**Background**

Households with hard floors and a few rugs want them vacuumed and mopped daily without being at home. We need a cordless floor robot that does both and returns to our existing washing dock. We make household appliances: we mould plastics, assemble by hand, and buy in motors and electronics.

**Goals**

- 300,000 robots a year, at a works cost of at most 130 euros without the dock.
- 4.9 hours' running in the quietest mode; 20 kPa sealed suction.
- 0.25 m/s while mopping.
- Room for 200 ml of dirt and 60 ml of usable water between dock visits.
- Sweep out square corners, and mop to within 10 mm of a wall on its right.
- Cross rugs with 8 mm pile without wetting them, and door sills of 20 mm.
- Stop its drives when lifted.

**Constraints**

- Pass under furniture 100 mm above the floor. Turn on the spot in a 420 mm gap, soft bristles aside. Weigh at most 4 kg.
- Survive a 100 N knock on the front and a 100 N hand on top.
- Use our 14.4 V battery system.
- The dock is fixed. It charges with 20 V, 1.25 A through two contacts in the robot's back, 40 mm apart and 62 to 71 mm above the floor. On the centre line, its water nozzle is 52 mm up and its infrared beacon 68 mm up. It sucks out dirt from below, 141 mm ahead of the robot's back. A wash tray lies under the robot's rear.
- Moulds for pieces as large as the whole robot have no room for side cores.
- Leads are plugged in by hand, so 3.3 V and 5 V sensors must not be interchangeable.

**Design reasoning**

Coordinates: x forward, y left, z up from the floor, in mm.

## What the room allows

**1. A round body, 350 mm across.** A square-fronted body that turns in a 420 mm gap could only be 297 mm wide (420/√2). A round one can be wider. The wheels stand almost at its middle, so it turns nearly in its own outline. With the side brush and right pad drawn in, the brush's rubber arms reach furthest, 201 mm from the turning centre, so the sweep is 402 mm.

**2. The navigation sensor sits inside.** A turret is the usual place, but the bought lidar's head is 15.5 mm high and would take a 90 mm body to 105.5 mm. It looks out through the bumper instead. The price is a view of only about 90 degrees, so the robot must turn to see behind it.

**3. Four zones.** Battery and caster lie in front, wheels and roller in the middle, the bin behind the roller, fan and mops at the rear. The fan and mop drives hang behind the axle, so four 3 mm steel plates, about 240 g, hold the caster down.

## Reaching walls and corners

**4. The side brush swings out.** In a square corner the corner point lies 70 mm from the brush axis with the arm out, but 91 mm with it in. The brush reaches 80 mm, so the same brush fixed inside the outline would fall short. A spring pushes the arm out with about 1.8 N at the brush (4 N × 20.5/45), and a cam on a small gear motor draws it in. A knock that pushes the arm in only parts arm and cam, so it doesn't load the gear motor. Drawing in takes at most about 52 N mm at the cam (150 N mm × 6.4/18.3); the motor is rated for 90.

**5. Two spinning pads, one of which swings.** A dragged cloth needs no motor but only wipes. Two pads turning against each other scrub, and their reactions cancel. A fixed right pad would leave a 38 mm dry strip at the wall. On its arm it reaches 3 mm past the body. Its spring gives about 59 N mm when in, but only 17 when out. The drag of the robot's own travel helps it outward when driving forward, and works against it in reverse.

## Dry rugs without a lifting motor

**6. The pad motor also lifts.** A separate lift motor for each pad is simpler to control, but the cost aim rules it out. Each pad's spindle rests with two lugs on ramps in its drive sleeve. Forward, the lugs run down until the floor bears the pad, then are driven. In reverse, a wrap spring holds the spindle and the ramps raise it 10 mm. Against about 4.3 N, the 30 mm lead needs 4.3 × 30/(2π) = 20.5 N mm before friction.

**7. Pad torque.** The mop spring gives 22 mm × 0.116 N/mm = 2.6 N on the floor; with the pad's weight, about 3.2 N. At a friction of 0.6 and a mean radius of 47 mm, that asks 90 N mm, and the wrap spring drags with 14. The motor gives 120 through a brass worm and a 53-tooth wheel. Two 6802 bearings carry the sleeve, and a 692 takes the worm's thrust.

## Driving and picking up

**8. Wheels on sprung arms.** The 70 mm wheels turn at 169 rpm unloaded, through 56:1; 0.25 m/s needs 68 rpm. Rated torque is 0.33 N m, or 9.4 N at the tyre, enough to use the grip of a tyre pressed down with 8 N. The spring gives that 8 N (14 N × 35/60) as the arm leaves its stop; on the stop, the tyre bears more. A lifted wheel drops 28 mm and trips a switch.

**9. A floating roller.** One 38 × 166 mm finned roller fits between the wheels with its gearbox. It turns at up to 1,380 rpm with 45 N mm rated. Its housing rides on skids, from 1.4 mm below to 6 mm above its normal height. A soft rubber bellows joins it to the fixed duct.

**10. One motor type, three times.** Both wheels and the roller use the same size of brushed motor and the same pinion. This serves the cost aim better than three matched motors.

## Dirt, water and energy

**11. The bin lifts out through the top.** It holds about 250 ml: 46.8 × 122.8 × 50.7 mm, less the finger recesses and filter. A rubber flap in its door opens to the dock's suction.

**12. A tank without a level sensor.** It holds 69 ml up to its standpipe. Excess water runs on to the left pad, over the wash tray. This saves a sensor, but the robot cannot tell when it is dry.

**13. Battery.** Eight cells give 14.4 V × 5 Ah = 72 Wh; at 14 W that is 5.1 h before reserve.

## Knocks and leaning hands

**14. The bumper stops on the deck.** It slides 4 mm against two springs and breaks a light beam on the way. Two deck ribs then take the knock. At 50 N each, 3.75 mm below the root, a 9 × 2 mm rib sees about 7 MPa.

**15. The top stands on the inside.** Ribs 4 mm deep stiffen the upper housing, and five pillars stand on the main board's screws.

## Making

- **Large ABS shells** (chassis, bottom cover, upper housing): straight-pull moulds. Pivot pins lie in a saddle with a bridge beside it, which needs no side core.
- **Bumper, rear wall, bin:** smaller moulds with slides for the windows. Bin and door are clear PC.
- **Wheel gear cases** PC-ABS, **mop cases** PA6-GF30, **tank** PP, all moulded. Walls are mostly 1.2 to 2 mm, with 0.5 to 1 degree of draft on most faces and 3 degrees where mould halves shut on each other.
- **Gears:** moulded acetal and PA6, alternating in the wheel and roller trains.
- **Tyres and roller sleeve:** TPE moulded over ABS. **Side brush:** TPU over three bristle tufts.
- **Bellows:** moulded EPDM. **Squeegee:** cut from extruded profile. **Seals, felt and cloths:** die-cut.
- **Metal:** turned brass worms, stamped contacts and weights, headed caster stem and pin, coiled springs.
- **Bought:** motors, fan, lidar, pump, battery, filter, sensors, bearings, pins, screws.

## Leads and hoses

Leads to the rear run in a trough on the left and two forks on the right, clear of the bin. Each moving arm gets a free loop. The 5 V lidar, wall and carpet sensors have five-pole plugs; the 3.3 V cliff sensors have four, and the other 5 V sensors three. Water hoses stay at the rear, away from the board.

## Assembly and service

1. Build wheel arms, roller module, brush arm and mop drives separately; grease their gears.
2. Fit caster, weights and floor sensors to the chassis.
3. Pin in the wheel arms, then the roller module; add duct and brush arm.
4. Weld on the fan duct; fit swing arm, mop drives, fan, tank and pump.
5. Fit lidar, windows and board; plug in the leads.
6. Add rear wall, upper housing and bumper, then battery and bottom cover.
7. Add roller, side brush, pads, keys, panels, bin and lid.

The lid and pads hold by magnets, the roller guard snaps off, and the caster pulls out for cleaning. The battery is behind the bottom cover with its six screws, and the side brush has to come off first.

## Check against the brief

- **Volume:** the processes suit 300,000 a year; how many moulds and assembly hands that takes is to be worked out.
- **Cost:** not costed; parts and hand work must be priced against 130 euros before release. Shared motors, lifting by the pad motors and straight-pull moulds serve it.
- **Running time:** not shown. The 5.1 h are only 5% over 4.9 h, and the 14 W are assumed; the quietest mode's loads must be added up, then the run tested.
- **Suction:** 20 kPa is the fan's rating, which leaves nothing for leaks; at the floor, to be tested. If it falls short, seals or fan must change.
- **Speed:** met; 0.25 m/s takes 40% of free speed, and the pads drag with at most 3.8 N, against the wheels' rated 18.8.
- **Water:** met, 66 ml usable. **Dirt:** about 250 ml of room; how much packs in before it blocks the inlet is to be tested.
- **Corners and wall:** met in reach; holding the pad out in reverse is to be tested.
- **Rugs:** not shown. Level, the pads clear 8 mm pile by 2 mm even if the wheels sink through it, but they touch if the caster sinks 1.4 mm less (2 × 115/163). They need more lift unless the caster proves to sink as deep; whether a wet cloth drips is to be tested.
- **Sills of 20 mm:** missed. The belly clears 15 mm, but the lifted pads only 10 mm; whether it climbs even 15 mm is to be tested. A higher belly would cost bin depth. For 20 mm, the belly must rise by more than 5 mm and the lifted pads by more than 10 mm, and caster, roller and side brush must ride up that high. This must still fit under the furniture and on to the fixed dock, and pass a climbing test, before the model is released for moulds. The model still lacks the higher belly, the higher pad lift and the higher ride of caster, roller and side brush.
- **Stop when lifted:** provided; the switch has only 0.4 mm of overtravel, so to be tested.
- **Height and turning:** met, 90 mm of 100, and 402 mm of 420 with brush and pad drawn in.
- **Mass:** 3.5 kg estimated; to be weighed.
- **Knock:** the stops hold, even with all 100 N on one (14 MPa, or 28 if doubled for its sharp root, against about 40 for ABS); the bumper's wall and screws are to be tested. **Hand on top:** to be tested.
- **Battery system, dock positions, mould limit and plugs:** met: a 14.4 V pack; contacts 40 mm apart behind windows 62 to 71 mm up, water valve at 52, receiver at 68, dirt port 141 mm ahead of the back; no side cores in the three large shells; among the sensors, four poles only on 3.3 V.

Other trade-offs: the caster's 5 mm trail needs grease to swivel, the fringes leave 2 mm between the pads, or 43 mm with the right one out, which the next lane must cover, and there is no separate stop button: the power key stops the drives.

design.py (build123d, millimetres) builds the pieces and their assembly, and ends with product, the parts list, where each made piece names the folder of its shop programs. Its other words: bodies: what moves as one, the first standing still; joins: how the copies of a body hold; joints: a tree, each at 0 in the pose drawn; stops: copies that meet at the end of a range; couples: gears, screws, belts and cables; followers: pushed along until they touch; rolls: how it runs on the floor; springs: their two ends; cables: drawn only; order: each copy with the way it comes from, and how far; show: about six seconds of the product at work; along: threaded on before the wire is fixed; bends: pressed aside as the other moves; limbs: a latch, tab or flap that bends as part of its piece; yearly: how many are made in a year; spec: the ratings, loads, sizes and flows of such a product; drives: what moves each axis. Part 1 of 5:

FILE: design.py
"""Robot vacuum cleaner with two spinning mop pads. x forward, y left, z up; the origin is on the floor under the middle."""
import math
from functools import cache

from build123d import *


# ---- moulding and screws
DRAFT, STEEP, SHUT_OFF = 1.0, 0.6, 3  # as a rule, on tall walls, and where the halves of the mould shut on each other
GRIP = 2.9  # length of a seat without draft
WALL, THIN = 2.0, 1.6
COVE, THIN_COVE, ROOT = WALL / 2, THIN / 2, 0.5  # radii in the inside corners of walls, and at the roots of posts
SCREW = dict(pilot=2.3, clear=3.2, boss=6.0, head=6.2)  # thread-forming screw 2.9
SMALL = dict(pilot=1.7, clear=2.4, boss=4.6, head=4.6)  # thread-forming screw 2.2
TINY = dict(pilot=1.25, boss=3.8)  # thread-forming screw 1.6
PRESS = 0.09  # interference of a moulded seat with its bearing or knurled pin
LEAD_IN = 0.4  # chamfer of seats, journals and pin holes
PIVOT_BORE = 4.2  # runs on a 4 mm pin that is shut in between two stops
MAGNET_SEAT, MAGNET_GRIP = 6.05, 6 - PRESS  # a 6 x 3 magnet is glued in, or pressed into acetal

# ---- body
BODY_R = 175
BELLY_Z, SKIRT_Z, STRIP_Z, EDGE_Z, TOP_Z = 15, 24, 26.5, 84, 90
BELLY = [(153, BELLY_Z), (170, SKIRT_Z - 1.2), (BODY_R - 0.3, 25)]  # radius and height of the underside, where it rises to the wall
CHASSIS_LOW, DECK_UNDER, DECK_Z = 17.2, 29, 31  # the chassis floor
DECK_FRONT_R, DECK_REAR_R, FRONT_WALL_END = 163.5, 172.5, 97.5
GROOVE_UNDER, GROOVE_Z = 78, 80  # floor of the groove between rim and top panels
PLATEAU_R, PLATEAU_UNDER, PLATEAU_Z = 150, 85, 87  # top of the upper housing
PANEL_R, PANEL_Z, SEAM_X, SEAM_Y, SEAM = 152, 89, 49, -49, 0.4
KEY, KEY_TRAVEL = 18, 0.25
KEY_RELIEF = (4, 0.8)  # width and depth of the notch that clears the gate mark on a key's flange
KEYS = [(SEAM_X + (k + 0.5) * (KEY + SEAM), SEAM_Y + SEAM / 2 + KEY / 2) for k in range(2)]
LIGHT_X, LIGHT_L, LIGHT_W = -7.5, 24, 2.4
BUMPER_END, WALL_START, BUMPER_TRAVEL = 92.3, 96, 4  # degrees from the front; stroke
FRONT_OPENING = (-44, 44, 38, 81), (-38, 38, 42, 77)  # y and z at the skin, and at the throat
SIDE_OPENING = (26, 80, 28, 73), (27.5, 61, 29.5, 71.5)  # x and z likewise
FRONT_EYE = (41, 42)  # half the width of the dark pane, and its sill
FLANK_RECESS, FLANK_FLOOR = (39.3, 42.6, 43, 54), 167.3  # y and z, and x: one in each flank of the front opening
SILL_SLOT, SILL_SLOT_Z = (37.5, 41.5, -165, -155), 32.5  # under the side window
FLARE = 4.4  # depth of the window flares, as deep as the wall may be thick
LINING_Z = 36.5  # the thick wall round the front opening starts here
NOTCH_A, NOTCH_Z = (-58.5, -36.5), 40.5  # for the side brush arm
BAY_A, BAY_Z = (-151.3, -114.3), 82  # opening for the swinging pad
VENT_Y, VENT_ZS = (28, 52), range(43, 72, 4)
BUMPER_SCREW_R, BUMPER_SCREW_A = 171.3, (-87, -60.6, -28, 20, 54, 87)
TONGUE_Y, TONGUE_X, VANE_X, BUMPER_SPRING_X, BUMPER_SPRING_Z = 49, 142, (148, 152), 124, 26
TOP_SCREWS = [(120, 46), (120, -46), (73, 116), (73, -116), (-19, 99), (-19, -99), (-88, -24)]
WALL_SCREW_R, WALL_SCREW_A, TOP_SEAT_Z = 143, (108, 150, 180, 212, 252), 84.4
COLUMN_R, COLUMN_A = 168.8, (157, 184)  # the rear wall stands on the deck here
BACK_STOP_X, BACK_STOP_Y, SIDE_STOP_W = 154.6, 20, 167.2  # take a knock on the bumper
BUMPER_YAW, BEAM_GAP, STRIP_RELIEF = 1.05, 1.2, (163, 72)  # a knock on the flank turns it, and takes that side's vane 1.8 back, through its beam
BOTTOM_SCREWS = [(128, 70), (110, -38), (76, 104), (54, -108), (-32, 165), (-32, -165)]
LID_MAGNETS = [(-112, 62), (-112, -30), (26, 116), (6, -36)]
SIDE_HOOKS = [(-100, -62, -1), (112, -62, 1), (-25, -132, -1), (50, -132, 1)]  # x, y and the way the barb points
FRONT_HOOKS = [(60, 116, -1), (102, 92, 1), (60, 4, -1), (134, -26, 1)]
BARB_Z, BARB = GROOVE_Z + 0.05, 0.6  # start and height of its 45 degree ramp: a panel is prised off by its edge
TOP_RIBS, RIB_T, RIB_Z = [(-14, 90, -24, -24), (-14, 68, 50, 50), (68, 90, 60, 60), (68, 68, -24, 60), (46, 90, -70, -70), (46, 46, -70, -24), (90, 90, -70, -24)], 1.2, 81

GATE_RELIEF, TOP_GATE, BUMPER_GATE = 0.6, (12, 0), (172.4, 0)  # a recess this deep faces the gate marks of chassis, upper housing and bumper

# ---- drive wheels; w is the distance from the middle plane
AXLE, WHEEL_D, TREAD_W = (3, 35), 70, (117, 139)  # x, z
RIM_D, LUGS, LUG_H, LUG_A = 58, 20, 2.2, 15
ARM_PIVOT, ARM_DROP = (-57, 37), 28
ARM_W, ARM_LINE = (140, 154.4, 156), 159  # floor, rim and cover of the gear case; line of the gears
WHEEL_STAGES = [(0.7, 48, 12), (0.6, 45, 12), (0.6, 45, 12)]  # module, wheel, pinion, from the output back
ARM_EARS = [(-39, 22), (17.4, 55), (-15, 64.6)]
SPRING_W, SPRING_Z, SPRING_X = 144, 72, (-53, 17)
PEG, PEG_D, PEG_W = (-61.4, 73.4), 4, 133.5  # on the arm: it works the drop switch, then meets its stop
HOOD_X, HOOD_W, HOOD_Z = (-66, 42.5), (112.4, 158.8), 77.6
HOOD_EARS, HOOD_EAR_T, HOOD_BOSS = [(-18, 108.3), (30, 108.3), (47, 128)], 3.5, (-42, 162.2)

# ---- caster
CASTER_X, CASTER_TRAIL, CASTER_D, CASTER_WELL_R, CASTER_TOP = 123, 5, 22, 20, 41
WEIGHT_T, WEIGHT_PLATES, WEIGHT_SCREWS, WEIGHT_BORE = 3, 4, [(150, 12), (150, -12)], 11  # keeps the caster down while the pads are lifted and the tank is full

# ---- roller
ROLLER, ROLLER_D, ROLLER_HALF, FINS, FIN_TWIST, SQUARE = (14, 19), 38, 83, 8, 60, 6
FLOAT_PIVOT, FLOAT_RANGE = (66, 37), (-1.5, 6.5)
KEEPERS, KEEPER_Z = [(66, 103.2), (66, -107.2)], 34.6  # screws whose heads keep the pivot pins in
ROLLER_STAGES, ROLLER_LINE = [(1.0, 23, 15), (0.6, 54, 12)], 52
ROLLER_CASE_W = (86, 96.2, 97.8)
ROLLER_EARS, ROLLER_COVER_EARS = [(-1, 42), (44, 19.5)], [(7.6, 47.9), (50.3, 35.2)]
ROLLER_LUG_CORES = [(-1.2, 37.4), (38.8, 18), (38.2, 13)]  # holes that keep the lugs from sinking
TUNNEL_R, TUNNEL_Y, TUNNEL_Z, FLOAT_ARM_Y = 20.5, (-84, 100), 6, (88, 92)
MOUTH, MOUTH_Z, SPOUT_T = (-3, 12, -28, 28), 41.7, 1.75  # x and y of the suction mouth, its rim, and the wall round it
BELLOWS_T, BELLOWS_FOLD, BELLOWS_CUFF = 1.2, 6, 0.5  # level thickness of its slanted wall; depth of its fold; straight ends. Thin, and 40 Shore A, so that the housing floats by its own weight
INLET, INLET_Z, INLET_X = (-28, 28, 55.8, 68), 54, -14.2  # y and z of the bin's inlet; underside and nose of the duct that leads to it
INLET_POSTS, INLET_REST_Y, INLET_LAP = [(54.5, 14), (54.5, -14)], (35, 39), 3
GUARD_HALF, SKID_Z, FLOAT_STOP_Y, GUARD_NUB_Z = 15.5, 0.4, 62, 8.2  # half the guard's opening; its skids ride on the floor

# ---- side brush
BRUSH_PIVOT, BRUSH_ARM, BRUSH_ARM_A, BRUSH_SWING = (116, -86), 45, -83.5, 30
BRUSH_R, BRUSH_TIPS = 80, (-122, -52, 18)
BRUSH_HEAD_R, BRUSH_TAIL_R, BRUSH_NECK_R, BRUSH_HUB_R = 11.5, 14, 9.7, 12
BRUSH_Z = (22, 27.2, 34)  # underside, seam and top of the arm
BRUSH_STAGES = [(0.5, 36, 12)] + 3 * [(0.5, 32, 12)]
BRUSH_LEVEL, BRUSH_STEP, BRUSH_PIN_Z, BRUSH_PIN_L = 23.5, 2.2, (23.5, 23.2, 22.7), 9.8
BRUSH_EARS = [(22, -16), (-2, -17.2)]
BRUSH_CAM_LINE, BRUSH_CAM_THROW, BRUSH_CAM_PIN_D, BRUSH_CAM_Z, POCKET_Z = 55, 6.4, 3.6, (30.4, 37), 38.5
BRUSH_KEEPER, BRUSH_HOOK_R, BRUSH_HOOK_A = (20, -8), 20.5, 243.5  # on the arm
BRUSH_ANCHOR, BRUSH_SPRING_Z = (83.5, -114.5), 44.5
BRUSH_NECK_Z = 24  # the neck steps in here

# ---- mop pads
PAD, PAD_R, DISC_R, DISC_Z, PAD_LIFT = (-92, 69), 68, 66.5, 22, 10
DISC_NOTCH_A, DISC_NOTCH = -96, (7, 2.5, 1)  # the first of four under its rim; degrees, depth and height
DISH_R = 26  # rim of the disc's water dish; its upright wall holds the water in while it spins
PAD_SPARE = 1.5  # stroke left when the pad is on the floor, so that the spring presses it there
SWING_PIVOT, PAD_SWING, LEFT_MOP_A = (-146, -58), 60, 24
CAM_LINE, CAM_THROW, CAM_PIN_D = 72.5, 22, 6
WORM_M, WORM_D, WORM_TEETH, WORM_L, WORM_BEARING_X = 0.6, 5.4, 53, 10, 9
MOP_Z, MOP_SEAM, MOP_ROOF, MOP_TOP = 34, 50, 60, 77.2
MOP_MOTOR_X, MOP_EARS, NOZZLE = -17, [(-6, -23), (-40, -0.5), (20, 12)], (-21, -9)
NOZZLE_D, NOZZLE_BORE, SPOUT_Z = 4, 2, DECK_UNDER - 1  # the drip nozzle's spout ends below swing arm and deck, so that the drops fall free
RAMP_PITCH, LUG_Z, LUG_HALF, SPINDLE_D, HEXAGON = 30, 71.5, 11, 10, 8  # two lugs on two ramps
BRAKE = dict(wire=0.7, turns=2, pitch=0.75, grip=0.2, z=39.2, peg=2.2, peg_r=9.1)  # wrap spring on the spindle; grip: how much smaller its radius is wound
SWING_SPRING_Z, SWING_LUG_R, SWING_LUG_A, SWING_ANCHOR = 37.5, 11, 215, (-165, -29)
PAD_SENSOR_X = (-16.4, -12.4)
CAM_POSTS, CAM_MOTOR_Z = [(-146, -1), (-156, -3)], 45

# ---- air and water
BIN_X, BIN_Y, BIN_Z, DOOR_Z = (-66, -16), (-41, 85), (34.2, 86.5), 33.2
BIN_HINGE, DOOR_OPEN = (88, 34.2), 95  # y, z; degrees
FILTER, FILTER_FACE = (-26, 46, 42, 76), -66.9  # y and z; x of its flange
EMPTY_PORT = (-42, -26, -10, 10)
FAN, FAN_R, FAN_Z, FAN_EAR_R, FAN_EAR_A, FAN_OUTLET = (-113, 18), 31, 45, 36, (95, 180, 290), (29, 47, 50, 68)
TANK = [(-68, 102), (-68, 154), (-99, 138.5), (-124, 116.5), (-139, 96), (-128, 96), (-121, 102)]
TANK_Z, TANK_POSTS, TANK_PORTS = 73.6, [(-73, 97.5), (-110, 97)], [(-78, 110), (-90, 108)]
OVERFLOW, OVERFLOW_D, OVERFLOW_Z = (-100, 112), 7.6, (28, 71)  # vents the tank; what the dock pumps in beyond 69 ml runs out on to the left pad, over the wash tray
PUMP, PUMP_EARS = (-34, -68), [(-43, -85), (-25, -85)]
VALVE_Z = 52

# ---- electrics
BATTERY, BATTERY_PLUG, PLUG_Z, PLUG_EAR, BLADE_PITCH = (62, 100, -54, 81, 17, 55), (81, 76.5), 62.5, 11, 4
BOARD, BOARD_Z, BOARD_T = (24, 96, -86, 86), 70, 1.6
BOARD_SCREWS = [(66, -70), (68, -24), (68, 60), (90, -24), (90, 60)]
SOCKETS = {  # edge of the board: name, place along the edge, JST series, poles. The serial units on 5 V have five, so that no 3.3 V cliff sensor plugs in there
    "left": [("left wheel", 36, "PH", 6), ("left drop", 50, "GH", 2), ("cliff 3", 59, "GH", 4), ("battery", 74, "VH", 3), ("speaker", 87, "GH", 2)],
    "right": [("right wheel", 36, "PH", 6), ("right drop", 50, "GH", 2), ("side sensor", 60.6, "GH", 5), ("cliff 4", 73, "GH", 4), ("side brush", 85, "PH", 2)],
    "front": [("brush swing", -66, "GH", 6), ("barrier 2", -50, "GH", 3), ("cliff 2", -38, "GH", 4), ("lidar", 24.6, "GH", 5), ("cliff 1", 37, "GH", 4), ("barrier 1", 49, "GH", 3), ("carpet", 72.6, "GH", 5)],
    "rear": [("pump", -69, "PH", 2), ("swing cam", -57, "GH", 6), ("right pad", -45, "PH", 2), ("right pad sensor", -34, "GH", 3), ("roller", -22, "XH", 2),
             ("dock receiver", 12.5, "GH", 3), ("dock", 24, "PH", 3), ("left pad sensor", 36, "GH", 3), ("left pad", 47, "PH", 2), ("fan", 63, "VH", 4)],
}
LIDAR, LIDAR_Z, LIDAR_POSTS = (131, 0), 46, [(116, 32), (116, -32)]
CLIFFS = [(143, 32, 180), (143, -32, 180), (62.5, 134, 245), (62.5, -134, 115)]  # x, y and the way its ear points
CARPET, SPEAKER = (112, 84, 90), (96, 108)
SIDE_EYE = (26, 56, 37, 68)  # x and z of the dark side window
SIDE_EYE_Y = (-158, -146)
CONTACT_POST, CONTACT_Z, RECEIVER_Z = (-165.5, 20), 60, 68
TROUGH, TROUGH_Z = (-62, -26.5, 96), (70, 82)  # x and inner edge; on the left wheel housing, it carries leads over the motor and clear of the bin well
FENCE_Y, FORK_X, FORK_SLOT, FORK_Z = (-52.2, -49.6), (-17, -64), 4.4, (76, 84.5)  # the leads on the right lie in two forks, which the top closes


# ---------------------------------------------------------------- sketches and features
def polar(r, angle, about=(0, 0)):
    return about[0] + r * math.cos(math.radians(angle)), about[1] + r * math.sin(math.radians(angle))


def bearing_of(a, b):
    return math.degrees(math.atan2(b[1] - a[1], b[0] - a[0]))


def turned(point, angle, to=(0, 0)):
    return polar(math.hypot(*point), bearing_of((0, 0), point) + angle, to)


def lean(high):
    """How far a face on which the halves of a mould shut leans over this height."""
    return high * math.tan(math.radians(SHUT_OFF))


def both_sides(points):
    return [(x, side * y) for side in (1, -1) for x, y in points]


def upward(face):
    return face if face.normal_at().Z > 0 else -face


def poly(points, r=0):
    """A polygon with its corners rounded by r; a corner (x, y, radius) has its own."""
    face = upward(Face(Wire.make_polygon([(x, y, 0) for x, y, *_ in points])))
    for x, y, radius in (p for p in points if len(p) == 3):
        face = upward(face.fillet_2d(radius, face.vertices().sort_by_distance((x, y, 0))[:1]))
    return upward(face.fillet_2d(r, face.vertices())) if r else face


def rect(x0, x1, y0, y1, r=0, grow=0):
    (x0, x1), (y0, y1) = sorted((x0, x1)), sorted((y0, y1))
    return poly([(x0 - grow, y0 - grow), (x1 + grow, y0 - grow), (x1 + grow, y1 + grow), (x0 - grow, y1 + grow)], r)


def centred(opening):
    u0, u1, v0, v1 = opening
    return (u0 - u1) / 2, (u1 - u0) / 2, (v0 - v1) / 2, (v1 - v0) / 2


def disc(d, at=(0, 0)):
    return Face(Wire.make_circle(d / 2, Plane((*at, 0))))


def discs(d, points):
    return [disc(d, at) for at in points]


def sector(r0, r1, a0, a1, about=(0, 0)):
    inner, outer = ([polar(r, a, about) for a in (a0, (a0 + a1) / 2, a1)] for r in (r0, r1))
    edges = [Edge.make_line(inner[0], outer[0]), Edge.make_three_point_arc(*outer), Edge.make_line(outer[2], inner[2])]
    return upward(Face(Wire(edges + [Edge.make_three_point_arc(*inner[::-1])] * (r0 > 0))))


def wedge(a0, a1):
    return poly([(0, 0)] + [polar(260, a0 + (a1 - a0) * k / 4) for k in range(5)])


def belt(*circles, grow=0):
    """The outline of a belt round circles (centre, radius), given anticlockwise."""
    circles = [(at, r + grow) for at, r in circles]
    pairs = list(zip(circles, circles[1:] + circles[:1]))
    leave = [bearing_of(a, b) - math.degrees(math.acos((ra - rb) / math.dist(a, b))) for (a, ra), (b, rb) in pairs]
    edges = []
    for k, ((a, ra), (b, rb)) in enumerate(pairs):
        wrap = (leave[k] - leave[k - 1]) % 360
        edges.append(Edge.make_three_point_arc(*(polar(ra, leave[k] - wrap * f, a) for f in (1, 0.5, 0))))
        edges.append(Edge.make_line(polar(ra, leave[k], a), polar(rb, leave[k], b)))
    return upward(Face(Wire(edges)))


def trimmed(face, *less, within=None):
    for other in less:
        face = face - other
    return upward(max((face & within if within else face).faces(), key=lambda f: f.area))


def flatted(d, across):
    return trimmed(disc(d), within=rect(-d, d, -across / 2, across / 2))


def hexagon(across):
    return poly([polar(across / math.sqrt(3), 60 * k) for k in range(6)])


def prism(face, z0, z1, draft=0, root=0, tip=0):
    """The face at z0, drawn to z1 and narrowing on the way by its draft. root: the radius with which it flares into z0; tip: the one round its end."""
    high = Vector(0, 0, abs(z1 - z0))
    solid = Solid.extrude_taper(face, high, draft) if draft else Solid.extrude(face, high)
    solid = solid if solid.center().Z > 0 else solid.mirror(Plane.XY)
    if tip:
        solid = solid.fillet(tip, solid.faces().sort_by(Axis.Z)[-1].edges()).solid()
    if root:
        floor = Solid.extrude(disc(1000), (0, 0, -1))
        standing = solid.fuse(floor).solid()
        solid = standing.fillet(root, standing.faces().sort_by(Axis.Z)[2].inner_wires()[0].edges()).cut(floor).solid()
    return (solid if z1 > z0 else solid.mirror(Plane.XY)).translate((0, 0, z0))


def pad(sketch, z0, z1, draft=0, on=Plane.XY, mode=Mode.ADD, **radii):
    add([prism(face, z0, z1, draft, **radii).moved(Location(on)) for face in (sketch if isinstance(sketch, list) else [sketch])], mode=mode)


def pocket(sketch, z0, z1, draft=0, on=Plane.XY, **radii):
    pad(sketch, z0, z1, draft, on, Mode.SUBTRACT, **radii)


def lathe(profile, a0=0, a1=360, at=(0, 0), r=0):
    """A profile of (radius, z) points revolved about an upright axis."""
    section = poly(profile, r).moved(Location(Plane.XZ)).rotate(Axis.Z, a0)
    return Solid.revolve(section, a1 - a0, Axis.Z).translate((*at, 0))


def posts(points, top, foot=DECK_Z, under=DECK_UNDER, size=SCREW, root=0):
    """Screw posts on a floor; tall ones are cored from below."""
    across = size["boss"] + 2 * (top - foot) * math.tan(math.radians(DRAFT))
    pad(discs(across, points), foot, top, DRAFT, root=root)
    pocket(discs(size["pilot"], points), top, max(under, top - 10), DRAFT)
    if top - under > 10:
        pocket(discs(across - 3.2, points), under, top - 10, DRAFT)


def lead_in(d, points, mouth, floor, size=LEAD_IN):
    """Chamfers the mouths of holes that run toward floor."""
    pocket(discs(d + 2 * size, points), mouth, mouth + math.copysign(size, floor - mouth), 45)


def journal(d, root, end, at=(0, 0), size=LEAD_IN):
    """A straight pin with a chamfered end."""
    neck = end + math.copysign(size, root - end)
    pad(disc(d, at), root, neck)
    pad(disc(d, at), neck, end, 45)


def hook_window(at, away, under, z):
    """The room under a hook's barb."""
    return prism(rect(2.4, 3.6, -1.4, 1.4, grow=lean(z + 1 - under)), under, z + 1, SHUT_OFF).moved(Pos(*at) * Rot(0, 0, away))


def spring_hook(at, away, foot, under, z):
    """An upright hook with a barb for the loop of a tension spring, which ends at this point and height."""
    frame = Plane(Pos(*at) * Rot(0, 0, away))
    pad(rect(-2.5, 2.7, -1.35, 1.35), foot, z - 2.7, STEEP, on=frame)
    pad(rect(-0.02, 2.7, -1.15, 1.15), z - 2.7, z + 2.6, STEEP, on=frame)
    pad(rect(2, 3.4, -1.05, 1.05), z + 1, z + 2.6, on=frame)
    add(hook_window(at, away, under, z), mode=Mode.SUBTRACT)


def stepped_bore(d, at, z0, z1, draft=DRAFT):
    """A hole that is straight at z0, and widens toward z1."""
    step = z0 + math.copysign(GRIP, z1 - z0)
    pocket(disc(d, at), z0, step)
    pocket(disc(d + 0.2 + 2 * abs(z1 - step) * math.tan(math.radians(draft)), at), z1, step, draft)


ACROSS = Plane.XZ  # sketches of x and z, drawn out to the right (w = -y)
ALONG = Plane.YZ  # sketches of y and z, drawn out forward


def gear_sketch(module, teeth, shift=0.0, backlash=0.2):
    """Involute teeth, 20 degrees, with a tooth on +x."""
    pitch_r, alpha = module * teeth / 2, math.radians(20)
    base, root, tip = pitch_r * math.cos(alpha), pitch_r - module * (1.25 - shift), pitch_r + module * (0.95 + shift)

    def half(r):
        a = math.acos(min(base / r, 1))
        thick = math.pi / 2 + 2 * shift * math.tan(alpha) - backlash / 2
        return math.degrees(thick / teeth + math.tan(alpha) - alpha - math.tan(a) + a)

    low = max(base, root) if base > root + 0.05 else root
    radii, edges, corners = (low, (2 * low + tip) / 3, tip), [], []
    for k in range(teeth):
        a = 360 * k / teeth
        rising, falling = [polar(r, a - half(r)) for r in radii], [polar(r, a + half(r)) for r in radii[::-1]]
        start, end = polar(root, a - half(low)), polar(root, a + half(low))
        edges += [Edge.make_three_point_arc(*rising), Edge.make_line(rising[2], falling[0]), Edge.make_three_point_arc(*falling)]
        edges += [Edge.make_line(start, rising[0]), Edge.make_line(falling[2], end)] if low > root else []
        corners.append((start, end))
    edges += [Edge.make_line(a[1], b[0]) for a, b in zip(corners, corners[1:] + corners[:1])]
    return upward(Face(Wire(edges)))


def wheel_teeth(stage):
    return gear_sketch(stage[0], stage[1], -0.3)


def pinion_teeth(stage):
    return gear_sketch(stage[0], stage[2], 0.3)


def train(start, line, stages, phase=0):
    """Centre and turn of each shaft of a straight gear train, from the output back to the motor."""
    shafts = [(start, phase)]
    for module, wheel, pinion in stages:
        at, turn = shafts[-1]
        shafts.append((polar(module * (wheel + pinion) / 2, line, at), line + 180 + 180 / pinion + (line - turn) * wheel / pinion))
    return shafts


def ratio(stages):
    return math.prod(wheel / pinion for _, wheel, pinion in stages)


def mirrored(part, plane=Plane.XY):
    with BuildPart() as other_hand:
        add(part.mirror(plane))
    return other_hand.part


WHEEL_TRAIN = train(AXLE, ARM_LINE, WHEEL_STAGES)
ROLLER_TRAIN = train(ROLLER, ROLLER_LINE, ROLLER_STAGES)
BRUSH_HUB = polar(BRUSH_ARM, BRUSH_ARM_A, BRUSH_PIVOT)
BRUSH_TRAIN = train((BRUSH_ARM, 0), 180, BRUSH_STAGES)  # in the arm's own frame
BRUSH_CAM = polar(BRUSH_CAM_THROW / math.sin(math.radians(BRUSH_SWING / 2)), BRUSH_CAM_LINE, BRUSH_PIVOT)
FINGER_A = BRUSH_CAM_LINE + BRUSH_SWING / 2
BRUSH_HOOK = polar(BRUSH_HOOK_R, BRUSH_ARM_A + BRUSH_HOOK_A, BRUSH_PIVOT)
KEEPER_POST, KEEPER_TOP = turned(BRUSH_KEEPER, BRUSH_ARM_A, BRUSH_PIVOT), POCKET_Z + WALL + 0.3
SWING_LUG = polar(SWING_LUG_R, SWING_LUG_A, SWING_PIVOT)
CHASSIS_HOOKS = [  # place, way, foot, underside and height of the spring
    (BRUSH_ANCHOR, bearing_of(BRUSH_HOOK, BRUSH_ANCHOR), POCKET_Z + WALL, POCKET_Z - COVE, BRUSH_SPRING_Z), (SWING_ANCHOR, bearing_of(SWING_LUG, SWING_ANCHOR), DECK_Z, DECK_UNDER, SWING_SPRING_Z)]
GUARD_TAIL = ROLLER[0] - TUNNEL_R - 6.6
FLOAT_STOP = turned((GUARD_TAIL - FLOAT_PIVOT[0], GUARD_NUB_Z - FLOAT_PIVOT[1]), -FLOAT_RANGE[1], FLOAT_PIVOT)  # where the nubs on the guard's rear edge end their rise
WHEEL_MOTOR, ROLLER_MOTOR = WHEEL_TRAIN[-1][0], ROLLER_TRAIN[-1][0]
LEFT_PAD, RIGHT_PAD = both_sides([PAD])
RIGHT_MOP_A, SWING_R = bearing_of(SWING_PIVOT, RIGHT_PAD), math.dist(SWING_PIVOT, RIGHT_PAD)
PAD_OUT = polar(SWING_R, RIGHT_MOP_A - PAD_SWING, SWING_PIVOT)
CAM = polar(CAM_THROW / math.sin(math.radians(PAD_SWING / 2)), CAM_LINE, SWING_PIVOT)
TAIL_A = CAM_LINE + PAD_SWING / 2
WORM_Y = (WORM_D + WORM_M * WORM_TEETH) / 2
LEFT_MOP_EARS = [turned(p, LEFT_MOP_A, LEFT_PAD) for p in MOP_EARS]
RIGHT_MOP_EARS = [turned(p, RIGHT_MOP_A, RIGHT_PAD) for p in MOP_EARS]
FAN_EARS = [polar(FAN_EAR_R, a, FAN) for a in FAN_EAR_A]
WALL_SCREWS = [polar(WALL_SCREW_R, a) for a in WALL_SCREW_A]
COLUMNS = [polar(COLUMN_R, a) for a in COLUMN_A]
BUMPER_SCREWS = [polar(BUMPER_SCREW_R, a) for a in BUMPER_SCREW_A]
PLUG_SCREWS = [polar(PLUG_EAR, a, BATTERY_PLUG) for a in (0, 180)]
SENSOR_EAR = 10  # from a floor sensor's middle to its screw
FLOOR_SENSOR_EARS = [polar(SENSOR_EAR, a, (x, y)) for x, y, a in CLIFFS + [CARPET]]
BARRIERS = both_sides([(VANE_X[0] - BEAM_GAP, TONGUE_Y)])
BARRIER_EARS = both_sides([(VANE_X[0] - 12, TONGUE_Y)])
SWING_MOTOR_SCREWS = [polar(4.5, a, BRUSH_CAM) for a in (0, 180)]
CAM_MOTOR_SCREWS = [polar(4.5, a, CAM) for a in (0, 180)]
CHASSIS_GATES = [(BATTERY[0] - 1.7, y) for y in (-45, 0, 70)] + [(EMPTY_PORT[0] - 4.7, y) for y in (-8, 8)]
N20_SEAT = 1.5  # plastic under the heads of their M1.6 screws


# ---------------------------------------------------------------- shell
RIM_OUTSIDE = [(BODY_R - 0.3, EDGE_Z), (167.5, TOP_Z), (163.5, TOP_Z)]
RIM_INSIDE = [(165, TOP_Z - WALL, COVE), (166.8, TOP_Z - WALL, COVE), (BODY_R - 0.3 - WALL, EDGE_Z - 0.9, COVE)]
BUMPER_RETURN = [(167.5, GROOVE_Z + 0.3), (170.4, STRIP_Z)]  # the inner edges of the returns lean 3 degrees, for the mould shuts on them
WALL_RETURN = [(164.4, GROOVE_Z + 0.1), (167.3, STRIP_Z - 0.5)]
WALL_UNDER_GROOVE = [(157.6, GROOVE_UNDER), (161.6, GROOVE_Z + 0.1)]


def funnel(opening, on):
    """A window's flared cut, from the corners of its outline in the skin to those of its throat."""
    wires = []
    for (u0, u1, z0, z1), radius, r in zip(opening, (BODY_R, BODY_R - FLARE + 1), (4, 3)):
        d0, d1 = (math.sqrt(radius**2 - u**2) for u in (u0, u1))
        slope = (d1 - d0) / (u1 - u0)
        face = rect(0, math.hypot(u1 - u0, d1 - d0), z0, z1, r)
        wires.append(face.outer_wire().moved(Location(on) * Pos(u0, 0, d0) * Rot(0, -math.degrees(math.atan(slope)), 0)))
    return Solid.make_loft(wires, True).fuse(Solid.extrude(Face(wires[0]), on.z_dir * 60), Solid.extrude(Face(wires[1]), on.z_dir * -6))


def front_funnel():
    y0, y1, z0, z1 = FLANK_RECESS
    return funnel(FRONT_OPENING, ALONG).fuse(*(prism(rect(s * y0, s * y1, z0, z1, 0.5), FLANK_FLOOR, BODY_R).moved(Location(ALONG)) for s in (1, -1)))


def shell_wall(profile, end_profile, a0, a1, low):
    """A part of the round wall, with a return at each end."""
    between = prism(wedge(a0 + 0.55, a1 - 0.55), low, TOP_Z, STEEP)
    with BuildPart(mode=Mode.PRIVATE) as wall:
        add([lathe(end_profile, a0, a1) - between, lathe(profile, a0, a1)])
        upright = [edge for edge in wall.edges() if edge.bounding_box().size.Z > 50 and math.hypot(edge.center().X, edge.center().Y) > BODY_R - 2.5]
        fillet(sorted(upright, key=between.distance_to)[:2], THIN_COVE)
        pad(wedge(a0, a1), low, TOP_Z, STEEP, mode=Mode.INTERSECT)
    add(wall.part)


def screw_ribs(r, angles, half, foot):
    """Ribs inside the round wall, from under the rim down to a screw."""
    under_rim = lathe([(160, foot), (BODY_R - 1, foot), (BODY_R - 1, EDGE_Z - 0.5), (167, TOP_Z - 1), (160, TOP_Z - 1)], angles[0] - 5, angles[-1] + 5)
    for a in angles:
        add(prism(belt((polar(r, a), half), (polar(BODY_R + 2, a), half + 0.01)), TOP_Z, foot, 0.5) & under_rim)


def brush_notch():
    """The bumper's flared cut for the side brush arm."""
    on, half = Location(ALONG.rotated((0, 0, sum(NOTCH_A) / 2))), BODY_R * math.sin(math.radians((NOTCH_A[1] - NOTCH_A[0]) / 2))
    notch = poly([(-half - 2, 18), (half + 2, 18), (half - 6, NOTCH_Z - 2), (6 - half, NOTCH_Z - 2)], 4)
    flare = poly([(-half - 7, 12), (half + 7, 12), (half - 3.4, NOTCH_Z + 1.5), (3.4 - half, NOTCH_Z + 1.5)], 7)
    return prism(notch, 165, 177).fuse(prism(flare, 177, 171, 30)).moved(on)


@cache
def make_bumper():
    with BuildPart() as bumper:
        lip = [(160.5, GROOVE_Z + 0.3), (162.4, GROOVE_Z + 0.3)]
        end = [(BODY_R - 1, STRIP_Z), (BODY_R - 1, EDGE_Z - 0.5), (167, 89), (164, 89), (162, GROOVE_Z + 0.3), *BUMPER_RETURN]
        shell_wall([(BODY_R + 0.3, STRIP_Z), *RIM_OUTSIDE, *lip, *RIM_INSIDE, (BODY_R + 0.3 - WALL, STRIP_Z)], end, -BUMPER_END, BUMPER_END, STRIP_Z)
        for a0, a1, low in ((-15.8, 15.8, LINING_Z), (-82.5, -60.5, STRIP_Z)):  # the wall is thicker round the windows
            lining = lathe([(BODY_R - 1, low), (BODY_R - 1, EDGE_Z - 0.5), (170.2, 86.3), (BODY_R + 0.3 - FLARE, low)], a0, a1)
            add(lining & prism(wedge(a0, a1), 87, STRIP_Z, STEEP))
        pad(rect(BUMPER_GATE[0] - 1.2, BODY_R - 1, -6, 6), LINING_Z, STRIP_Z, DRAFT)  # leads the melt into the thick wall
        screw_ribs(BUMPER_SCREW_R, BUMPER_SCREW_A, 2.7, STRIP_Z)  # for the strips
        pocket(discs(SMALL["pilot"], BUMPER_SCREWS), STRIP_Z, STRIP_Z + 6.2, DRAFT)
        add([front_funnel(), funnel(SIDE_OPENING, ACROSS), brush_notch()], mode=Mode.SUBTRACT)
    return bumper.part


def strip(a0, a1, less, tongues=()):
    screws = [at for at, a in zip(BUMPER_SCREWS, BUMPER_SCREW_A) if a0 < a < a1]
    with BuildPart() as part:
        add(lathe([(160, SKIRT_Z), (BODY_R - 1.2, SKIRT_Z), (BODY_R, SKIRT_Z + 1.2), (BODY_R + 0.1, STRIP_Z), (160, STRIP_Z)], a0, a1))
        for face in less:
            pocket(face, SKIRT_Z, STRIP_Z)
        for y in tongues:  # spring seat, and the vane that is guide, front stop and light flag
            pad([rect(TONGUE_X, 156, y - 3, y + 3), rect(VANE_X[0], 157, y - 6, y + 6)], SKIRT_Z, STRIP_Z)
            pad(rect(*VANE_X, y - 2, y + 2), STRIP_Z, DECK_Z - 0.3, DRAFT)
            pad(rect(TONGUE_X, TONGUE_X + WALL, y - 3, y + 3), STRIP_Z, DECK_UNDER - 0.3)
            pad(rect(*VANE_X, y - 1, y + 1), STRIP_Z, 38, DRAFT)
        pocket(discs(SMALL["clear"], screws), SKIRT_Z, STRIP_Z)
        pocket(discs(SMALL["head"], screws), SKIRT_Z, STRIP_Z - 1)
    return part.part


@cache
def make_long_strip():
    with BuildPart() as part:
        add(strip(NOTCH_A[1], BUMPER_END, [rect(100, 139, -120, -70), sector(150, *STRIP_RELIEF, 100)], (TONGUE_Y, -TONGUE_Y)))
        pocket(rect(-1.3, 1.3, -5.5, 5.5, 0.5).translate((*BUMPER_GATE, 0)), STRIP_Z, STRIP_Z - GATE_RELIEF)
    return part.part


@cache
def make_short_strip():
    return strip(-BUMPER_END, NOTCH_A[0], [sector(150, STRIP_RELIEF[0], -100, -STRIP_RELIEF[1])])


def pad_bay():
    """The rear wall's opening for the swinging pad."""
    low, rear, front = STRIP_Z - 0.5, polar(BODY_R + 2, BAY_A[0]), polar(BODY_R + 0.3, BAY_A[1])[0]
    outline = poly([polar(PLATEAU_R, BAY_A[0]), rear, (rear[0], -200), (front, -200), (front, -100)])  # its front edge faces straight back, so that a slide draws out sideways
    return prism(outline, low, BAY_Z, STEEP) - prism(disc(2 * (BODY_R - 5)), low, BAY_Z)


@cache
def make_rear_wall():
    low = STRIP_Z - 0.5
    with BuildPart() as wall:
        groove = [(160, 81.5, COVE), (157, GROOVE_Z, COVE), (146, GROOVE_Z), (146, GROOVE_UNDER), *WALL_UNDER_GROOVE]
        end = [(BODY_R - 1, low), (BODY_R - 1, EDGE_Z - 0.5), (167, 89), (164, 89), WALL_UNDER_GROOVE[1], *WALL_RETURN]
        shell_wall([(BODY_R + 0.3, low), *RIM_OUTSIDE, *groove, *RIM_INSIDE, (BODY_R + 0.3 - WALL, low)], end, WALL_START, 360 - WALL_START, low)
        pad([sector(WALL_SCREW_R - 4, 147, a - 2, a + 2) for a in WALL_SCREW_A], GROOVE_UNDER, GROOVE_Z)
        pad(discs(SMALL["boss"], WALL_SCREWS), GROOVE_Z, TOP_SEAT_Z - THIN)
        pocket(discs(SMALL["pilot"], WALL_SCREWS), GROOVE_UNDER, TOP_SEAT_Z)
        screw_ribs(COLUMN_R, COLUMN_A, 2.7, DECK_Z)
        pocket(discs(SMALL["pilot"], COLUMNS), DECK_Z, DECK_Z + 6.2, DRAFT)
        add(pad_bay(), mode=Mode.SUBTRACT)
        pocket(rear_openings(), -164, -180, on=ALONG)
    return wall.part


def rear_openings():
    """Exhaust vents, contact windows, refill port and dock receiver."""
    y = CONTACT_POST[1]
    vents = [rect(*VENT_Y, z - 1.2, z + 1.2, 1) for z in VENT_ZS]
    contacts = [rect(s * (y - 4), s * (y + 4), CONTACT_Z + 2, CONTACT_Z + 11, 1.5) for s in (1, -1)]
    return vents + contacts + [disc(10, (0, VALVE_Z)), disc(10, (0, RECEIVER_Z))]


def hook_slot(x, y, way, grow=0):
    return rect(x - 1.5 * way, x + 0.7 * way, y - 3.2, y + 3.2, grow=grow)


WELL = (BIN_X[0] - 0.6, BIN_X[1] + 0.15, BIN_Y[0] - 5.5, BIN_Y[1] + 6.5)  # inside of the bin well at its foot
PILLAR_Z = BOARD_Z + BOARD_T + 2.45
KEY_WINDOW = (SEAM_X + 0.1, SEAM_X + 2 * (KEY + SEAM) - 0.1, SEAM_Y - 2, SEAM_Y + KEY + SEAM + 2)


def well_notches():
    """The ways through the bin well: to the fan, and from the roller."""
    return [prism(rect(BIN_X[0] - 8, BIN_X[0] + 2, FILTER[0] - 8.5, FILTER[1] + 8.5), DECK_Z, FILTER[3] + 6, SHUT_OFF),
            prism(rect(BIN_X[1] - 2, BIN_X[1] + 7, -INLET_REST_Y[1] - 2.5, INLET_REST_Y[1] + 2.5), DECK_Z, INLET[3] + 4, SHUT_OFF)]


@cache
def make_upper_housing():
    with BuildPart() as housing:
        skirt = [(PLATEAU_R - 0.3, PLATEAU_Z, COVE + WALL), (PLATEAU_R, GROOVE_Z), (PLATEAU_R - WALL, GROOVE_Z), (PLATEAU_R - WALL - 0.3, PLATEAU_UNDER, COVE)]
        add(lathe([(0, PLATEAU_Z), *skirt, (0, PLATEAU_UNDER)]))
        floor = [(DECK_FRONT_R + 0.5, GROOVE_Z), (DECK_FRONT_R + 0.5, GROOVE_UNDER), (PLATEAU_R - WALL, GROOVE_UNDER, WALL - 0.1), (PLATEAU_R - WALL, GROOVE_Z)]
        add(lathe([(PLATEAU_R - 0.15, (GROOVE_Z + PLATEAU_Z) / 2), (PLATEAU_R, GROOVE_Z, COVE), *floor], 0.3 - WALL_START, WALL_START - 0.3))
        pad(rect(*WELL, 3.5, grow=THIN + 0.6), PLATEAU_UNDER, DECK_Z + 0.2, STEEP, root=COVE)
        pocket(rect(*WELL, 2, grow=0.6), PLATEAU_Z, DECK_Z, STEEP)
        add(well_notches(), mode=Mode.SUBTRACT)
        pad([rect(*rib, grow=RIB_T / 2) for rib in TOP_RIBS], PLATEAU_UNDER, RIB_Z, DRAFT)
        pad(discs(6, BOARD_SCREWS), PLATEAU_UNDER, PILLAR_Z, DRAFT)  # pillars, which stand on the heads of the board's screws and keep a hand's weight off the keys
        pocket(discs(3.2, BOARD_SCREWS), PLATEAU_Z, PILLAR_Z + THIN, DRAFT)
        pad(discs(9.4, TOP_SCREWS + WALL_SCREWS), PLATEAU_UNDER, TOP_SEAT_Z - THIN)
        pocket(discs(SCREW["head"], TOP_SCREWS + WALL_SCREWS), PLATEAU_Z, TOP_SEAT_Z)
        pocket(discs(SCREW["clear"], TOP_SCREWS) + discs(SMALL["clear"], WALL_SCREWS), TOP_SEAT_Z, GROOVE_Z + 1)
        pad(discs(12.4, LID_MAGNETS), PLATEAU_UNDER, 82, 1)
        pad(discs(9.2, LID_MAGNETS), 82, 79.4)
        pocket(discs(9, LID_MAGNETS), PLATEAU_Z, 83.8)
        pocket(discs(MAGNET_SEAT, LID_MAGNETS), 83.8, 80.8)
        pad([hook_slot(*h, THIN) for h in SIDE_HOOKS + FRONT_HOOKS], PLATEAU_UNDER, GROOVE_Z, DRAFT)
        pocket([hook_slot(*h) for h in SIDE_HOOKS + FRONT_HOOKS], PLATEAU_Z, GROOVE_Z)
        wide, deep = KEY_RELIEF
        pocket([rect(*KEY_WINDOW)] + [rect(x - wide / 2, x + wide / 2, KEY_WINDOW[2] - deep, KEY_WINDOW[3] + deep) for x, _ in KEYS], PLATEAU_Z, PLATEAU_UNDER)
        pocket(rect(LIGHT_X, LIGHT_X, -LIGHT_L / 2, LIGHT_L / 2, grow=LIGHT_W / 2 + 0.05), PLATEAU_Z, PLATEAU_UNDER)
    return housing.part


def panel(outline, hooks=()):
    with BuildPart() as part:
        add(lathe([(0, PLATEAU_Z), (PANEL_R, PLATEAU_Z), (PANEL_R - 0.05, PANEL_Z - 0.8), (PANEL_R - 0.8, PANEL_Z), (0, PANEL_Z)]))
        pad(outline, PLATEAU_Z, PANEL_Z, mode=Mode.INTERSECT)
        for x, y, way in hooks:
            barb = [(-0.85, PLATEAU_Z), (0.6, PLATEAU_Z), (0.6, BARB_Z), (0.6 + BARB, BARB_Z - BARB), (0.6 + BARB, BARB_Z - 1), (0.4, BARB_Z - 2.6), (-0.7, BARB_Z - 2.6)]
            pad(poly([(x + way * u, z) for u, z in barb]), -y - 3, -y + 3, on=ACROSS)
    return part.part


@cache
def make_lid():
    with BuildPart() as lid:
        add(panel(rect(-160, SEAM_X - SEAM / 2, SEAM_Y + SEAM / 2, 160)))
        pocket(rect(LIGHT_X, LIGHT_X, -LIGHT_L / 2 + 1, LIGHT_L / 2 - 1, grow=LIGHT_W / 2 + 0.2), PLATEAU_Z, PANEL_Z)
        pad(discs(8.6, LID_MAGNETS), PLATEAU_Z, 84)
        pocket(discs(MAGNET_SEAT, LID_MAGNETS), 84, PLATEAU_Z)
        pocket(disc(12, TOP_GATE), PLATEAU_Z, PLATEAU_Z + GATE_RELIEF, 75)
    return lid.part


@cache
def make_side_panel():
    return panel(rect(-160, 160, -160, SEAM_Y - SEAM / 2), SIDE_HOOKS)


@cache
def make_front_panel():
    x0, x1, y0, y1 = SEAM_X + SEAM / 2, KEYS[1][0] + KEY / 2 + SEAM, SEAM_Y + SEAM / 2, SEAM_Y + KEY + 1.5 * SEAM
    return panel(poly([(x0, y1), (x1, y1), (x1, y0), (160, y0), (160, 160), (x0, 160)]), FRONT_HOOKS)


KEY_SWITCH_TOP = BOARD_Z + BOARD_T + 5  # tactile switch 6 x 6 x 5


@cache
def make_key():
    with BuildPart() as key:
        pad(rect(0, 0, 0, 0, 0.4, grow=KEY / 2), PLATEAU_Z - 0.5, PANEL_Z, 1)
        pad(rect(-KEY / 2, KEY / 2, -KEY / 2 - 2, KEY / 2 + 2, grow=0.05), PLATEAU_UNDER, PLATEAU_Z - 0.5, 1)  # trapped flange
        pocket(rect(0, 0, 0, 0, 1, grow=KEY / 2 - THIN), PLATEAU_UNDER, PLATEAU_Z + 0.2)
        pad(disc(3), PLATEAU_Z + 0.2, KEY_SWITCH_TOP, 1)
    return key.part


@cache
def make_light_guide():
    with BuildPart() as guide:
        a, b = LIGHT_L / 2, LIGHT_L / 2 + LIGHT_W / 2
        pad(poly([(-4, 74), (4, 74), (b, 83), (b, PLATEAU_Z), (a, PLATEAU_Z), (a, PANEL_Z), (-a, PANEL_Z), (-a, PLATEAU_Z), (-b, PLATEAU_Z), (-b, 83)]), -LIGHT_W / 2, LIGHT_W / 2, on=ALONG)
    return guide.part


def front_wall_r(z):
    return DECK_FRONT_R - (z - DECK_Z) * math.tan(math.radians(STEEP))


PANE_X = DECK_FRONT_R - 2.5


def behind_pane():
    """The room between the front window's two cheeks."""
    half, sill = FRONT_EYE
    return prism(rect(THIN - half, half - THIN, sill - 2, GROOVE_UNDER + 2, COVE + 0.5), PANE_X - 7, PANE_X - 1.8, SHUT_OFF, tip=THIN_COVE).moved(Location(ALONG))


@cache
def make_front_window():
    half, sill = FRONT_EYE
    face, z1 = PANE_X, GROOVE_UNDER - 0.1
    with BuildPart() as window:
        pad(rect(-half, half, sill + 0.05, z1, 2), face - 7, face, DRAFT, on=ALONG)
        add(behind_pane(), mode=Mode.SUBTRACT)
    return window.part


@cache
def make_side_window():
    with BuildPart() as window:
        pad(rect(*SIDE_EYE, 2.5), -SIDE_EYE_Y[1], -SIDE_EYE_Y[0], 1, on=ACROSS)
        chamfer(window.edges().group_by(Axis.Y)[0], 0.8)
        pocket(rect(*SIDE_EYE, 1.1, grow=-THIN), -SIDE_EYE_Y[1], -SIDE_EYE_Y[0] - THIN, 1, on=ACROSS, tip=THIN_COVE)
    return window.part


BRUSH_POCKET = [(105.5, -58, 1.5), (180, -58, 1.5), (180, -180, 1.5), (80, -180, 1.5), (80, -112, 5), (90, -68, 1.5), (105.5, -62, 3.5)]

HANGERS = [(ARM_PIVOT, w0, w1, side) for w0, w1 in ((109.7, 114.7), (156.3, 160.3)) for side in (1, -1)] + [
    (FLOAT_PIVOT, FLOAT_ARM_Y[1] + 0.3, FLOAT_ARM_Y[1] + 5.3, 1), (FLOAT_PIVOT, ROLLER_CASE_W[2] + 0.4, ROLLER_CASE_W[2] + 5.4, -1)]


def hanger_rooms(at, w0, w1, side):
    """The room over a hanger's saddle, and that under its bridge, which narrows all round. They meet on a leaning face."""
    (x, z), low, middle = at, DECK_UNDER - 3, (w0 + w1) / 2
    taper = prism(rect(x - 5, x + 5, side * (middle - lean(z - low)), side * (w1 + 0.6)), low, z + 5, SHUT_OFF)
    saddle = prism(belt((at, 2.05), ((x, z + 9), 2.2)), -side * w0, -side * (middle + 1)).moved(Location(ACROSS))
    bridge = prism(belt((at, 2.05), ((x, low), 2.05 + lean(z - low))), -side * w0, -side * (w1 + 1)).moved(Location(ACROSS))
    return saddle - taper, bridge & taper


def hanger(at, w0, w1, side):
    """A seat for a 4 mm pivot pin that needs no side core: a saddle under the pin, and beside it a bridge over it."""
    x, z = at
    pad(rect(x - 4.2, x + 4.2, side * w0, side * w1), DECK_Z, z + 3.7, DRAFT)
    add(hanger_rooms(at, w0, w1, side), mode=Mode.SUBTRACT)


def plug_window():
    """In the roof of the battery bay."""
    return rect(-7, 7, -4.5, 4.5).translate((*BATTERY_PLUG, 0))


def wall_notches():
    """In the foot of the front wall: the way out for the side brush arm, and the slot under the side window."""
    a0, a1 = NOTCH_A[0] + 0.8, NOTCH_A[1] + 3.2
    return [prism(poly([polar(r, a) for r, a in ((155, a0), (172, a0), (172, a1), (155, a1))]), STRIP_Z, POCKET_Z, SHUT_OFF), prism(rect(*SILL_SLOT), STRIP_Z, SILL_SLOT_Z, SHUT_OFF)]


def gear_motor_seat(at, screws, face):
    pocket([disc(4.2, at), *discs(1.8, screws)], face, face - WALL)
    pocket(discs(3.6, screws), face - N20_SEAT, face - WALL)
